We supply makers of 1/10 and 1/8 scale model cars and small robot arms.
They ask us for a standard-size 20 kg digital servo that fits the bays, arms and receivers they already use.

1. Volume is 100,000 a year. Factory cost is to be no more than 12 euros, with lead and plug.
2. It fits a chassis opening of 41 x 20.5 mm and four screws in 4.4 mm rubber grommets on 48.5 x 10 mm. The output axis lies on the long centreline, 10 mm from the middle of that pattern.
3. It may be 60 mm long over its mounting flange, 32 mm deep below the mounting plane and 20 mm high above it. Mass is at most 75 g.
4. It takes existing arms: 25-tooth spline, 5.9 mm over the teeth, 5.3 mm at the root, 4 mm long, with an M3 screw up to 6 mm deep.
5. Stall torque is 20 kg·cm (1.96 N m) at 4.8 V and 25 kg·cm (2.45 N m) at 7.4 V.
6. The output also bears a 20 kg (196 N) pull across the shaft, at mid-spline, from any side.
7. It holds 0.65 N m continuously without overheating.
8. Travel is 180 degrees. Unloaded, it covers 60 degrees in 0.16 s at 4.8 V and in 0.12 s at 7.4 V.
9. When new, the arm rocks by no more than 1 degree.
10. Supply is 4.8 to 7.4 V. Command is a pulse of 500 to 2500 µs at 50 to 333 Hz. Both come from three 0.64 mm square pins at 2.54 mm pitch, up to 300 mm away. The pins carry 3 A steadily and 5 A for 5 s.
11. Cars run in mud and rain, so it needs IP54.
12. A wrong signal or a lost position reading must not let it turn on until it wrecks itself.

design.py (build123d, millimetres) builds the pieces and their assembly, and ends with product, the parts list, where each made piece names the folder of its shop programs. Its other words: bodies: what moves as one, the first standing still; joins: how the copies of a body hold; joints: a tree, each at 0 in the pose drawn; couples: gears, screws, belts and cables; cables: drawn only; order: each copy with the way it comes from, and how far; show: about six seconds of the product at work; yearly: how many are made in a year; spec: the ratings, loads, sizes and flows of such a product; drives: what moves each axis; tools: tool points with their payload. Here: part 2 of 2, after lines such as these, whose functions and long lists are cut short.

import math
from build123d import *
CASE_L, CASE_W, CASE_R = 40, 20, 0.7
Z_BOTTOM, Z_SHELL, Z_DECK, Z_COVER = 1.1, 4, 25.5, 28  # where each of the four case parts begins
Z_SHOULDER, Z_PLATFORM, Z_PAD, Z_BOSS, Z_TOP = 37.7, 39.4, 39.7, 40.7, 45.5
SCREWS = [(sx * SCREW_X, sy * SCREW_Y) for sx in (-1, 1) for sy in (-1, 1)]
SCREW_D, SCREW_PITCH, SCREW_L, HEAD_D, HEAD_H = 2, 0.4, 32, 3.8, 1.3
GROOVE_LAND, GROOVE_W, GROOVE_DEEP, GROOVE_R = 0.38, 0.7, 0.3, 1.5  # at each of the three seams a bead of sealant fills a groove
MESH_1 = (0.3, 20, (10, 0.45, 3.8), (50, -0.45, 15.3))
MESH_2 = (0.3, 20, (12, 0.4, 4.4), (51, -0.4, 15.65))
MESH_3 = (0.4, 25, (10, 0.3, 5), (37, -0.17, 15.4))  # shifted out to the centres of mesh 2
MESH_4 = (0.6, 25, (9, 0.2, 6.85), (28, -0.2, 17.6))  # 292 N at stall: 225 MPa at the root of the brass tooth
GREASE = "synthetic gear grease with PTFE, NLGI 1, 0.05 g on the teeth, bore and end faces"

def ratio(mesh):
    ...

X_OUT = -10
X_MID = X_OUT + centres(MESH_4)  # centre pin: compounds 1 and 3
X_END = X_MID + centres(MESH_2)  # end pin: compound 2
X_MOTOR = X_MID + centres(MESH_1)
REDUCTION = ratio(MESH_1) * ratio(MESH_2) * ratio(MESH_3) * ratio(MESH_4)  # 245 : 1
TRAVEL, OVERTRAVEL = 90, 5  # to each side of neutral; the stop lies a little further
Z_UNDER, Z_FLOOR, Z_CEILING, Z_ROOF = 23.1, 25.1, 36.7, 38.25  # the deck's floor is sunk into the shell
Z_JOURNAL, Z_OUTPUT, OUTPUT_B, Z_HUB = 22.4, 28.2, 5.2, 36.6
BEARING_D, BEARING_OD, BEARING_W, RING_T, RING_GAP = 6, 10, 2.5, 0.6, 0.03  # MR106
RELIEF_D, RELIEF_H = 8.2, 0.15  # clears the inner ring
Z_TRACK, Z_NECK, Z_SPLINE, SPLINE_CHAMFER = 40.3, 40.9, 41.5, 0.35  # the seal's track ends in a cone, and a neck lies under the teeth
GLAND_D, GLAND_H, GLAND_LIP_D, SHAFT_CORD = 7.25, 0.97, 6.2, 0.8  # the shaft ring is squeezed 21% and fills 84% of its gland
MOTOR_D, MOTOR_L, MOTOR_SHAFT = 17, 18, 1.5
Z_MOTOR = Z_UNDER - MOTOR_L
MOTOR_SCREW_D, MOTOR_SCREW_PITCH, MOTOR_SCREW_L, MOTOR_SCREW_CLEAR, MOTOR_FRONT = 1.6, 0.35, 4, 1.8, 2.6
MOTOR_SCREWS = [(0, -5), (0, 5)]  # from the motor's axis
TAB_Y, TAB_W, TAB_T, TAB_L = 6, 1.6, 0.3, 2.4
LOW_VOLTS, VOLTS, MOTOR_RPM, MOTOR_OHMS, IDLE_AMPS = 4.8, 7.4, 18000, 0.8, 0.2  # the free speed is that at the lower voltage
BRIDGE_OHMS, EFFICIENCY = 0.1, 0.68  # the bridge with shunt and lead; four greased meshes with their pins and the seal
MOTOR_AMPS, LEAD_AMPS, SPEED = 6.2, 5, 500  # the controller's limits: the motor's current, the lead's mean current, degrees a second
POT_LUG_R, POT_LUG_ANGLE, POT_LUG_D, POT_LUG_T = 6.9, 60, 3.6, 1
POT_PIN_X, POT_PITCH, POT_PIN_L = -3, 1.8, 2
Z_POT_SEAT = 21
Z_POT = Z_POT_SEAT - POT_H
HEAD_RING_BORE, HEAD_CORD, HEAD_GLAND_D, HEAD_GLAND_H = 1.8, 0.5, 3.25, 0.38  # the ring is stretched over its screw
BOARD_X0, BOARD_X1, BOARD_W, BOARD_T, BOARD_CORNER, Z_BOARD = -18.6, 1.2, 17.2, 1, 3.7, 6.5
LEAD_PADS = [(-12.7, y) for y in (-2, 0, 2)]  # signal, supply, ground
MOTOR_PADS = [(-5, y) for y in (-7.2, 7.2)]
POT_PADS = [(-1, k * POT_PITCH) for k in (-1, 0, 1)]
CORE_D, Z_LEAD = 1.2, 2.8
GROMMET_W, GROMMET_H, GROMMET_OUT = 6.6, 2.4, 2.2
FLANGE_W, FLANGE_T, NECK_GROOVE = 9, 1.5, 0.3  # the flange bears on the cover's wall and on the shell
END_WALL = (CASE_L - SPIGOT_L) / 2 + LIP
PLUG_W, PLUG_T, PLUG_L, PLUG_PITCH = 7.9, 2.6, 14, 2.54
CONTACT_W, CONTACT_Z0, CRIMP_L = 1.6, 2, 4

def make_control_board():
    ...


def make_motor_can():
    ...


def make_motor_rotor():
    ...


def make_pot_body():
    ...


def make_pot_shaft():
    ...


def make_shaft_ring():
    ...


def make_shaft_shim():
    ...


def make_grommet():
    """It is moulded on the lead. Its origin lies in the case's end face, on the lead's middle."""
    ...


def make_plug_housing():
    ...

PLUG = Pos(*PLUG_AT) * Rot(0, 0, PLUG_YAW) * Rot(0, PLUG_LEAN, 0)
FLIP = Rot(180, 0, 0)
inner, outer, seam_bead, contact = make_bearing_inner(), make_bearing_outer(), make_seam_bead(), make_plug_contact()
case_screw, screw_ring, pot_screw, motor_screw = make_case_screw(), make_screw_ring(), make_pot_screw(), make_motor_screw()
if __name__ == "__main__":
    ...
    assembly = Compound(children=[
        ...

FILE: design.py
        Location((X_MOTOR, 0, Z_MOTOR)) * make_motor_can(),  # Motor can-1
        Location((X_MOTOR, 0, Z_MOTOR)) * make_motor_rotor(),  # Motor rotor-1
        *[Location((X_MOTOR + x, y, Z_FLOOR)) * motor_screw for x, y in MOTOR_SCREWS],  # Motor screw
        Location((X_OUT, 0, Z_POT)) * make_pot_body(),  # Potentiometer-1
        Location((X_OUT, 0, Z_POT)) * make_pot_shaft(),  # Potentiometer shaft-1
        *[Location((X_OUT, 0, Z_POT_SEAT - POT_LUG_T)) * place * FLIP * pot_screw for place in PolarLocations(POT_LUG_R, 2, POT_LUG_ANGLE)],  # Pot screw
        Location((0, 0, Z_BOARD)) * make_control_board(),  # Control board-1
        *[Location((0, 0, z)) * seam_bead for z in (Z_SHELL - GROOVE_DEEP, Z_DECK, Z_COVER - GROOVE_DEEP)],  # Seam bead
        Location((X_OUT, 0, Z_CEILING + BEARING_W)) * make_shaft_shim(),  # Shaft shim-1
        Location((X_OUT, 0, Z_CEILING + BEARING_W + RELIEF_H + GLAND_H / 2)) * make_shaft_ring(),  # Shaft ring-1
        *[Location((x, y, HEAD_H + HEAD_GLAND_H - HEAD_CORD / 2)) * screw_ring for x, y in SCREWS],  # Screw ring
        *[Location((x, y, HEAD_H)) * FLIP * case_screw for x, y in SCREWS],  # Case screw
        Location((-CASE_L / 2, 0, Z_LEAD)) * make_grommet(),  # Grommet-1
        PLUG * make_plug_housing(),  # Plug housing-1
        *[PLUG * Location((k * PLUG_PITCH, 0, 0)) * contact for k in (-1, 0, 1)],  # Plug contact
    ])

# ---- Wiring
HANK = [(-28.8, -1.1, 2), (-36.8, -5.4, 4.2), (-48, -12.3, 5.6), (-53.4, -21.7, 3.8), (-54.7, -28, 8.4), (-48.6, -26.5, 12.9), (-48.8, -11.1, 8.8), (-32.4, -4.1, 14.1), (-31.1, 4, 15),
        (-41.5, 8.7, 11.4), (-49.6, -9.2, 4.6), (-53.7, -23.3, 1.5), (-63.5, -26, 4.6), (-64, -15.5, 6.3), (-51, -8.5, 8.9), (-40.5, 2.2, 14.8), (-37.3, 6.7, 9.5),
        (-39.4, 4.3, 2.4), (-50.9, -9.3, 3), (-55.3, -21.4, 1.3), (-64.1, -22.6, 2), (-66.1, -13.6, 1.7), (-50.3, -8.5, 7.2), (-36.5, 1.3, 8), (-32, 9.5, 13.7)]
TIE_D, TIE_AT, TIE_YAW, TIE_R, TIE_TURNS = 1.3, (-49.4, -10.2, 6.1), 45, 5.3, 3  # the twist tie round the hank
TIE_TAIL = [((-55, -11, 12.7), (0, 0, -1)), ((-55.3, -10.5, 7), (0, 0.2, -1))]
TIE_TWIST = [((-48.8, -8.6, 13.6), (-0.5, -0.3, 1)), ((-50.4, -10, 14.6), (-1, -0.8, 0)), ((-51.8, -11.4, 12.8), (0, -0.2, -1)), ((-50.6, -11.6, 11.6), (1, 0, -0.3))]
# Service loops of the inner wires, which let the bottom cover lie beside the shell while they are soldered: (x, z) and heading
POT_LOOP = [((-10.7, 12.2), (1, 0)), ((-6.6, 12.2), (1, 0)), ((-4.6, 14.2), (0, 1)), ((-4.6, 18), (0, 1)), ((-2.8, 19.8), (1, 0)), ((-1, 18), (0, -1))]
MOTOR_LOOP = [((-5, 13), (0, 1)), ((-1.5, 16.5), (1, 0)), ((2, 13), (0, -1)), ((2, 6.8), (0, -1)), ((5.5, 3.3), (1, 0))]
FLAT_SIDE = (-0.6, 0.6, 0.5)  # from the white core to the black one


def core(k):
    """Core k of the lead (-1 signal, 0 supply, 1 ground), from its pad on the board into its contact."""
    x, y = LEAD_PADS[k + 1]
    way = [["case", (x, y, Z_BOARD), (0, 0, -1)], ["case", (END_WALL + FLANGE_T - CASE_L / 2, k * CORE_D, Z_LEAD), (-1, 0, 0)], ["case", (-CASE_L / 2 - GROMMET_OUT, k * CORE_D, Z_LEAD), (-1, 0, 0)]]
    plug = Plane(PLUG)
    line = [Vector(way[-1][1]), *map(Vector, HANK), plug.origin]
    for before, here, after in zip(line, line[1:], line[2:]):
        heading = ((here - before).normalized() + (after - here).normalized()).normalized()
        across = (Vector(FLAT_SIDE) - heading * heading.dot(Vector(FLAT_SIDE))).normalized()
        way.append(["case", tuple(here + across * k * CORE_D), tuple(heading)])
    return way + [["case", tuple(plug.from_local_coords((k * PLUG_PITCH, 0, z))), tuple(plug.z_dir)] for z in (0, CONTACT_Z0 + CRIMP_L / 2)]


def service_loop(corners, y):
    return [["case", (x, y, z), (dx, 0, dz)] for (x, z), (dx, dz) in corners]


def pot_wire(x, y):
    """From a pin of the potentiometer to its pad."""
    return [["case", (X_OUT + POT_PIN_X, y, Z_POT - POT_PIN_L), (0, 0, -1)], *service_loop(POT_LOOP, y), ["case", (x, y, Z_BOARD + BOARD_T), (0, 0, -1)]]


def motor_wire(x, y):
    """From its pad, past the end of the board, to a tab of the motor."""
    tab = (X_MOTOR - TAB_W / 2, math.copysign(TAB_Y, y), MOTOR_LOOP[-1][0][1])
    return [["case", (x, y, Z_BOARD + BOARD_T), (0, 0, 1)], *service_loop(MOTOR_LOOP, y), ["case", tab, (1, 0, 0)]]


def twist_tie():
    """Its tail, its turns round the hank, and the twist on top."""
    frame = Plane(TIE_AT, x_dir=(0, 0, 1), z_dir=(math.cos(math.radians(TIE_YAW)), math.sin(math.radians(TIE_YAW)), 0))
    way = [["case", *point] for point in TIE_TAIL]
    for step in range(-3, -6 * TIE_TURNS, -1):
        a, along = math.radians(60 * step), TIE_D * (-step / 6 - (TIE_TURNS + 0.5) / 2)
        way.append(["case", tuple(frame.from_local_coords((TIE_R * math.cos(a), TIE_R * math.sin(a), along))), tuple(frame.x_dir * math.sin(a) - frame.y_dir * math.cos(a))])
    return way + [["case", *point] for point in TIE_TWIST]


def tapped(d, pitch, length):
    return [{"male": True, "d": d, "pitch": pitch, "from": [0, 0, 0], "to": [0, 0, -length]}]


def made(folder, material, finish):
    return {"folder": folder, "material": material, "finish": finish}


def hinge(name, x, **more):
    return {"name": name, "type": "hinge", "on": "case", "moves": name, "at": [x, 0, Z_OUTPUT], "axis": [0, 0, 1], **more}


def put(*copies, way=1, travel=25):
    return {"put": list(copies), "from": [0, 0, way], "travel": travel}


def greased(group):
    return {**put(f"@{group}"), "grease": GREASE}


def copies(piece, count):
    return [f"{piece}-{k + 1}" for k in range(count)]


def stall_torque(volts):
    """N m at the output, with the controller's two current limits."""
    ohms = MOTOR_OHMS + BRIDGE_OHMS
    amps = min(volts / ohms, math.sqrt(LEAD_AMPS * volts / ohms), MOTOR_AMPS)
    return round(TORQUE_CONSTANT * (amps - IDLE_AMPS) * REDUCTION * EFFICIENCY, 2)


MOTOR = "brushed DC motor 17 x 18, neodymium magnets, 4.8 to 7.4 V; at 4.8 V 18000 rpm, stall 14.3 mN m at 6 A; two M1.6 holes in its face"
POT = "rotary potentiometer 5 kOhm linear, 220 degrees, D shaft, with two lugs and three wires"
BEARING = "ball bearing MR106, 6 x 10 x 2.5, greased"
PLUG_KIT = "JR servo plug for DC supply 7.4 V, 3 A steady and 5 A for 5 s, and signal, 3 way 2.54 mm, crimped"
TORQUE_CONSTANT = (LOW_VOLTS - IDLE_AMPS * MOTOR_OHMS) / (MOTOR_RPM * math.pi / 30)  # 2.46 mN m an ampere
# At 4.8 V it stalls at 2.03 N m (20 kg cm) and takes 0.136 s for 60 degrees; at 7.4 V, 2.46 N m (25 kg cm) and, held to SPEED, 0.12 s.
STALL_TORQUE = stall_torque(VOLTS)

product = {
    "name": "20 kg digital RC servo",
    "yearly": 100000,
    "pieces": {
        "Shell": made("shell", "aluminium 6063-T6", "aluminium"),
        "Bottom cover": made("bottom_cover", "PA6-GF30", "black plastic"),
        "Gear deck": made("gear_deck", "PA6-GF30", "black plastic"),
        "Top cover": made("top_cover", "PA6-GF30", "black plastic"),
        "Output gear": made("output_gear", "brass C360", "brass"),
        "Pinion 3": made("pinion_3", "alloy steel 42CrMo4", "steel"),  # bar as sold, 30 HRC
        "Wheel 3": made("wheel_3", "brass C360", "brass"),
        "Pinion 2": made("pinion_2", "alloy steel 42CrMo4", "steel"),
        "Wheel 2": made("wheel_2", "aluminium 7075-T6", "aluminium"),
        "Pinion 1": made("pinion_1", "phosphor bronze", "bronze"),
        "Wheel 1": made("wheel_1", "aluminium 7075-T6", "aluminium"),
        "Motor pinion": made("motor_pinion", "brass C360", "brass"),
        "Deck bush": made("deck_bush", "phosphor bronze", "bronze"),
        "Centre bush": made("centre_bush", "phosphor bronze", "bronze"),
        "End bush": made("end_bush", "phosphor bronze", "bronze"),
        "Pot key": made("pot_key", "PA6", "white plastic"),
        "Control board": made("control_board", "FR4", "green plastic"),
        "Motor can": {"bought": MOTOR, "material": "steel", "finish": "zinc steel", "grams": 11.5,
                      "threads": [{"male": False, "d": MOTOR_SCREW_D, "pitch": MOTOR_SCREW_PITCH, "from": [x, y, MOTOR_L], "to": [x, y, MOTOR_L - MOTOR_FRONT]} for x, y in MOTOR_SCREWS]},
        "Motor rotor": {"bought": MOTOR, "material": "steel", "finish": "copper", "grams": 5.5},
        "Potentiometer": {"bought": POT, "material": "PBT-GF30", "finish": "#2f6b4a plastic", "grams": 0.8},
        "Potentiometer shaft": {"bought": POT, "material": "brass", "finish": "steel", "grams": 0.4},
        "Bearing inner ring": {"bought": BEARING, "material": "bearing steel 100Cr6", "finish": "steel", "grams": 0.2},
        "Bearing outer ring": {"bought": BEARING, "material": "bearing steel 100Cr6", "finish": "steel", "grams": 0.4},
        "Centre pin": {"bought": "needle roller DIN 5402 2 x 15.8, hardened and ground", "material": "bearing steel 100Cr6", "finish": "steel"},
        "End pin": {"bought": "needle roller DIN 5402 1.5 x 9.8, hardened and ground", "material": "bearing steel 100Cr6", "finish": "steel"},
        "Stop pin": {"bought": "dowel pin ISO 8734 2.5 m6 x 8, hardened and ground", "material": "bearing steel 100Cr6", "finish": "steel"},
        "Case screw": {"bought": "thread-forming pan head screw M2 x 32, cross recess", "material": "steel", "finish": "blackened steel", "threads": tapped(SCREW_D, -SCREW_PITCH, SCREW_L)},
        "Pot screw": {"bought": "TAPPING 1.4x4"},
        "Motor screw": {"bought": "ISO7045 M1.6x4"},
        "Seam bead": {"bought": "soft silicone sealant, neutral cure, low in volatiles, laid as a bead 0.7 mm round", "material": "silicone rubber", "finish": "red rubber"},
        "Shaft ring": {"bought": "ORING 6x0.8", "material": "rubber NBR"},
        "Shaft shim": {"bought": "PTFE shim washer 6.1 x 8 x 0.1", "material": "PTFE", "finish": "white plastic"},
        "Screw ring": {"bought": "ORING 1.8x0.5", "material": "rubber NBR"},
        "Grommet": {"bought": "strain relief grommet moulded on a flat three-core servo lead", "material": "rubber NBR", "finish": "black rubber"},
        "Plug housing": {"bought": PLUG_KIT, "material": "PA6", "finish": "black plastic"},
        "Plug contact": {"bought": PLUG_KIT, "material": "phosphor bronze", "finish": "chrome"},
        "Label": {"bought": "self-adhesive film label 15.6 x 10", "material": "PET", "finish": "#2aa5e6 plastic"},
    },
    "bodies": {
        "case": ["Shell-1"],
        "output": ["Output gear-1", "Stop pin-1", "Pot key-1", "Potentiometer shaft-1", *copies("Bearing inner ring", 2)],
        "compound 3": ["Pinion 3-1", "Wheel 3-1"],
        "compound 2": ["Pinion 2-1", "Wheel 2-1"],
        "compound 1": ["Pinion 1-1", "Wheel 1-1"],
        "rotor": ["Motor rotor-1", "Motor pinion-1"],
    },
    "joins": [
        *[[f"Pinion {k}-1", f"Wheel {k}-1", "press"] for k in (1, 2, 3)],
        ["Motor pinion-1", "Motor rotor-1", "press"],
        ["Pot key-1", "Output gear-1", "press"],
        ["Pot key-1", "Potentiometer shaft-1", "press"],
        ["Stop pin-1", "Output gear-1", "press"],
        ["Bearing outer ring-1", "Gear deck-1", "press"],
        ["Bearing outer ring-2", "Top cover-1", "press"],
        ["Deck bush-1", "Gear deck-1", "press"],
        ["Centre bush-1", "Top cover-1", "press"],
        ["End bush-1", "Top cover-1", "press"],
        ["Centre pin-1", "Deck bush-1", "press"],
        ["End pin-1", "Gear deck-1", "press"],
        ["Control board-1", "Bottom cover-1", "press"],
        ["Label-1", "Top cover-1", "glue"],
        ["Seam bead-1", "Bottom cover-1", "glue"],
        ["Seam bead-2", "Gear deck-1", "glue"],
        ["Seam bead-3", "Gear deck-1", "glue"],
    ],
    "joints": [hinge("output", X_OUT, range=[-TRAVEL, TRAVEL]), hinge("compound 3", X_MID), hinge("compound 2", X_END), hinge("compound 1", X_MID), hinge("rotor", X_MOTOR)],
    "couples": [
        {"follows": "compound 3", "drive": "output", "ratio": -ratio(MESH_4), "between": ["Pinion 3-1", "Output gear-1"]},
        {"follows": "compound 2", "drive": "compound 3", "ratio": -ratio(MESH_3), "between": ["Pinion 2-1", "Wheel 3-1"]},
        {"follows": "compound 1", "drive": "compound 2", "ratio": -ratio(MESH_2), "between": ["Pinion 1-1", "Wheel 2-1"]},
        {"follows": "rotor", "drive": "compound 1", "ratio": -ratio(MESH_1), "between": ["Motor pinion-1", "Wheel 1-1"]},
    ],
    "drives": [{"joint": "output", "by": ["Motor can-1", "Motor rotor-1"], "rated": 0.65, "peak": STALL_TORQUE, "speed": SPEED, "brake": False}],
    "tools": [{"on": "Output gear-1", "at": [X_OUT, -10, Z_TOP], "payload_kg": 20}],  # the rating is a pull of 20 kg across an arm of 1 cm, not a weight on the shaft
    # Supply: 4.8 to 7.4 V from the receiver, by the red and black cores (22 AWG) to J1; 1.8 A at the rated load, 5 A at most, for 3 s. Taking it away is the only stop.
    # 3.3 V, 10 mA: regulator U2, for controller U1, the potentiometer and the thermistor.
    # Command: pulses of 500 to 2500 us at 50 to 333 Hz, by the white core to J1 and U1.
    # Motor: H-bridge Q1 to Q4 (15 A) with an interlock in each leg, by two wires (22 AWG) from J2. Both lower switches on brake it; there is no holding brake.
    # Current: shunt R8 to the converter of U1, which holds it to 6.2 A and falls back to 1.8 A after 3 s of overload, when the winding has gained 40 K.
    # Heat: thermistor R9, beside motor and bridge, to U1, which cuts the drive at 70 C.
    # Position: potentiometer to the converter of U1, by three wires to the holes of RV1. U1 keeps the target within 90 degrees and brakes the motor when the reading fails.
    "cables": [
        *[{"d": CORE_D, "finish": finish, "through": core(k)} for k, finish in ((-1, "white plastic"), (0, "#c8242c plastic"), (1, "black plastic"))],
        {"d": TIE_D, "finish": "black plastic", "through": twist_tie()},  # a twist tie, not a conductor
        *[{"d": 1.1, "finish": finish, "through": motor_wire(*pad)} for pad, finish in zip(MOTOR_PADS, ("black plastic", "red plastic"))],
        *[{"d": 0.6, "finish": finish, "through": pot_wire(*pad)} for pad, finish in zip(POT_PADS, ("black plastic", "white plastic", "red plastic"))],
    ],
    "order": [
        # The gearbox is built on the deck
        put("Gear deck-1"),
        put("Deck bush-1"),
        put("Centre pin-1"),
        put("End pin-1"),
        put("Bearing inner ring-1", "Bearing outer ring-1"),
        {"group": "motor", "steps": [put("Motor can-1", "Motor rotor-1"), put("Motor pinion-1")]},
        put("@motor", way=-1),
        put(*copies("Motor screw", 2)),
        *[{"group": f"compound {k}", "steps": [put(f"Wheel {k}-1"), put(f"Pinion {k}-1", way=way)]} for k, way in ((1, 1), (2, 1), (3, -1))],
        {"group": "output", "steps": [put("Output gear-1"), put("Stop pin-1", way=-1), put("Pot key-1", way=-1)]},
        *[greased(group) for group in ("compound 1", "compound 2", "output", "compound 3")],
        {"group": "top", "steps": [put("Top cover-1"), put("Centre bush-1", "End bush-1", way=-1), put("Shaft ring-1", way=-1), put("Shaft shim-1", way=-1),
                                   put("Bearing inner ring-2", "Bearing outer ring-2", way=-1)]},
        put("Seam bead-3"),
        greased("top"),
        # From here on it stands on its head in a nest, with the key's flat in view
        put("Potentiometer-1", "Potentiometer shaft-1", way=-1),
        put(*copies("Pot screw", 2), way=-1),
        put("Seam bead-2", way=-1),
        put("Shell-1", way=-1),
        # The grommet comes on its lead, whose cores are soldered into the board; the wires of motor and potentiometer follow while this group lies beside the shell, and the sealant comes last
        {"group": "bottom", "steps": [put("Bottom cover-1"), put("Grommet-1"), put("Control board-1"), put("Seam bead-1")]},
        put("@bottom", way=-1),
        *[{"group": f"screw {k}", "steps": [put(f"Case screw-{k}"), put(f"Screw ring-{k}", travel=SCREW_L + 5)]} for k in (1, 2, 3, 4)],
        *[put(f"@screw {k}", way=-1, travel=SCREW_L + 5) for k in (1, 4, 2, 3)],
        put("Label-1"),
        put("Plug housing-1", *copies("Plug contact", 3)),
    ],
    "show": [{"move": {"output": TRAVEL}, "seconds": 1}, {"move": {"output": -TRAVEL}, "seconds": 2}, {"move": {"output": TRAVEL / 2}, "seconds": 1.5},
             {"move": {"output": -TRAVEL / 3}, "seconds": 1}, {"move": {"output": 0}, "seconds": 0.5}],
    "spec": {
        "grams": 60,
        "volts": VOLTS,
        "ip": 54,
        "loads": [{"joint": "output", "newton_metres": STALL_TORQUE}, {"on": "Output gear-1", "newtons": 196, "way": [-1, 0, 0], "at": [X_OUT, 0, (Z_SPLINE + Z_TOP) / 2]}],
    },
}
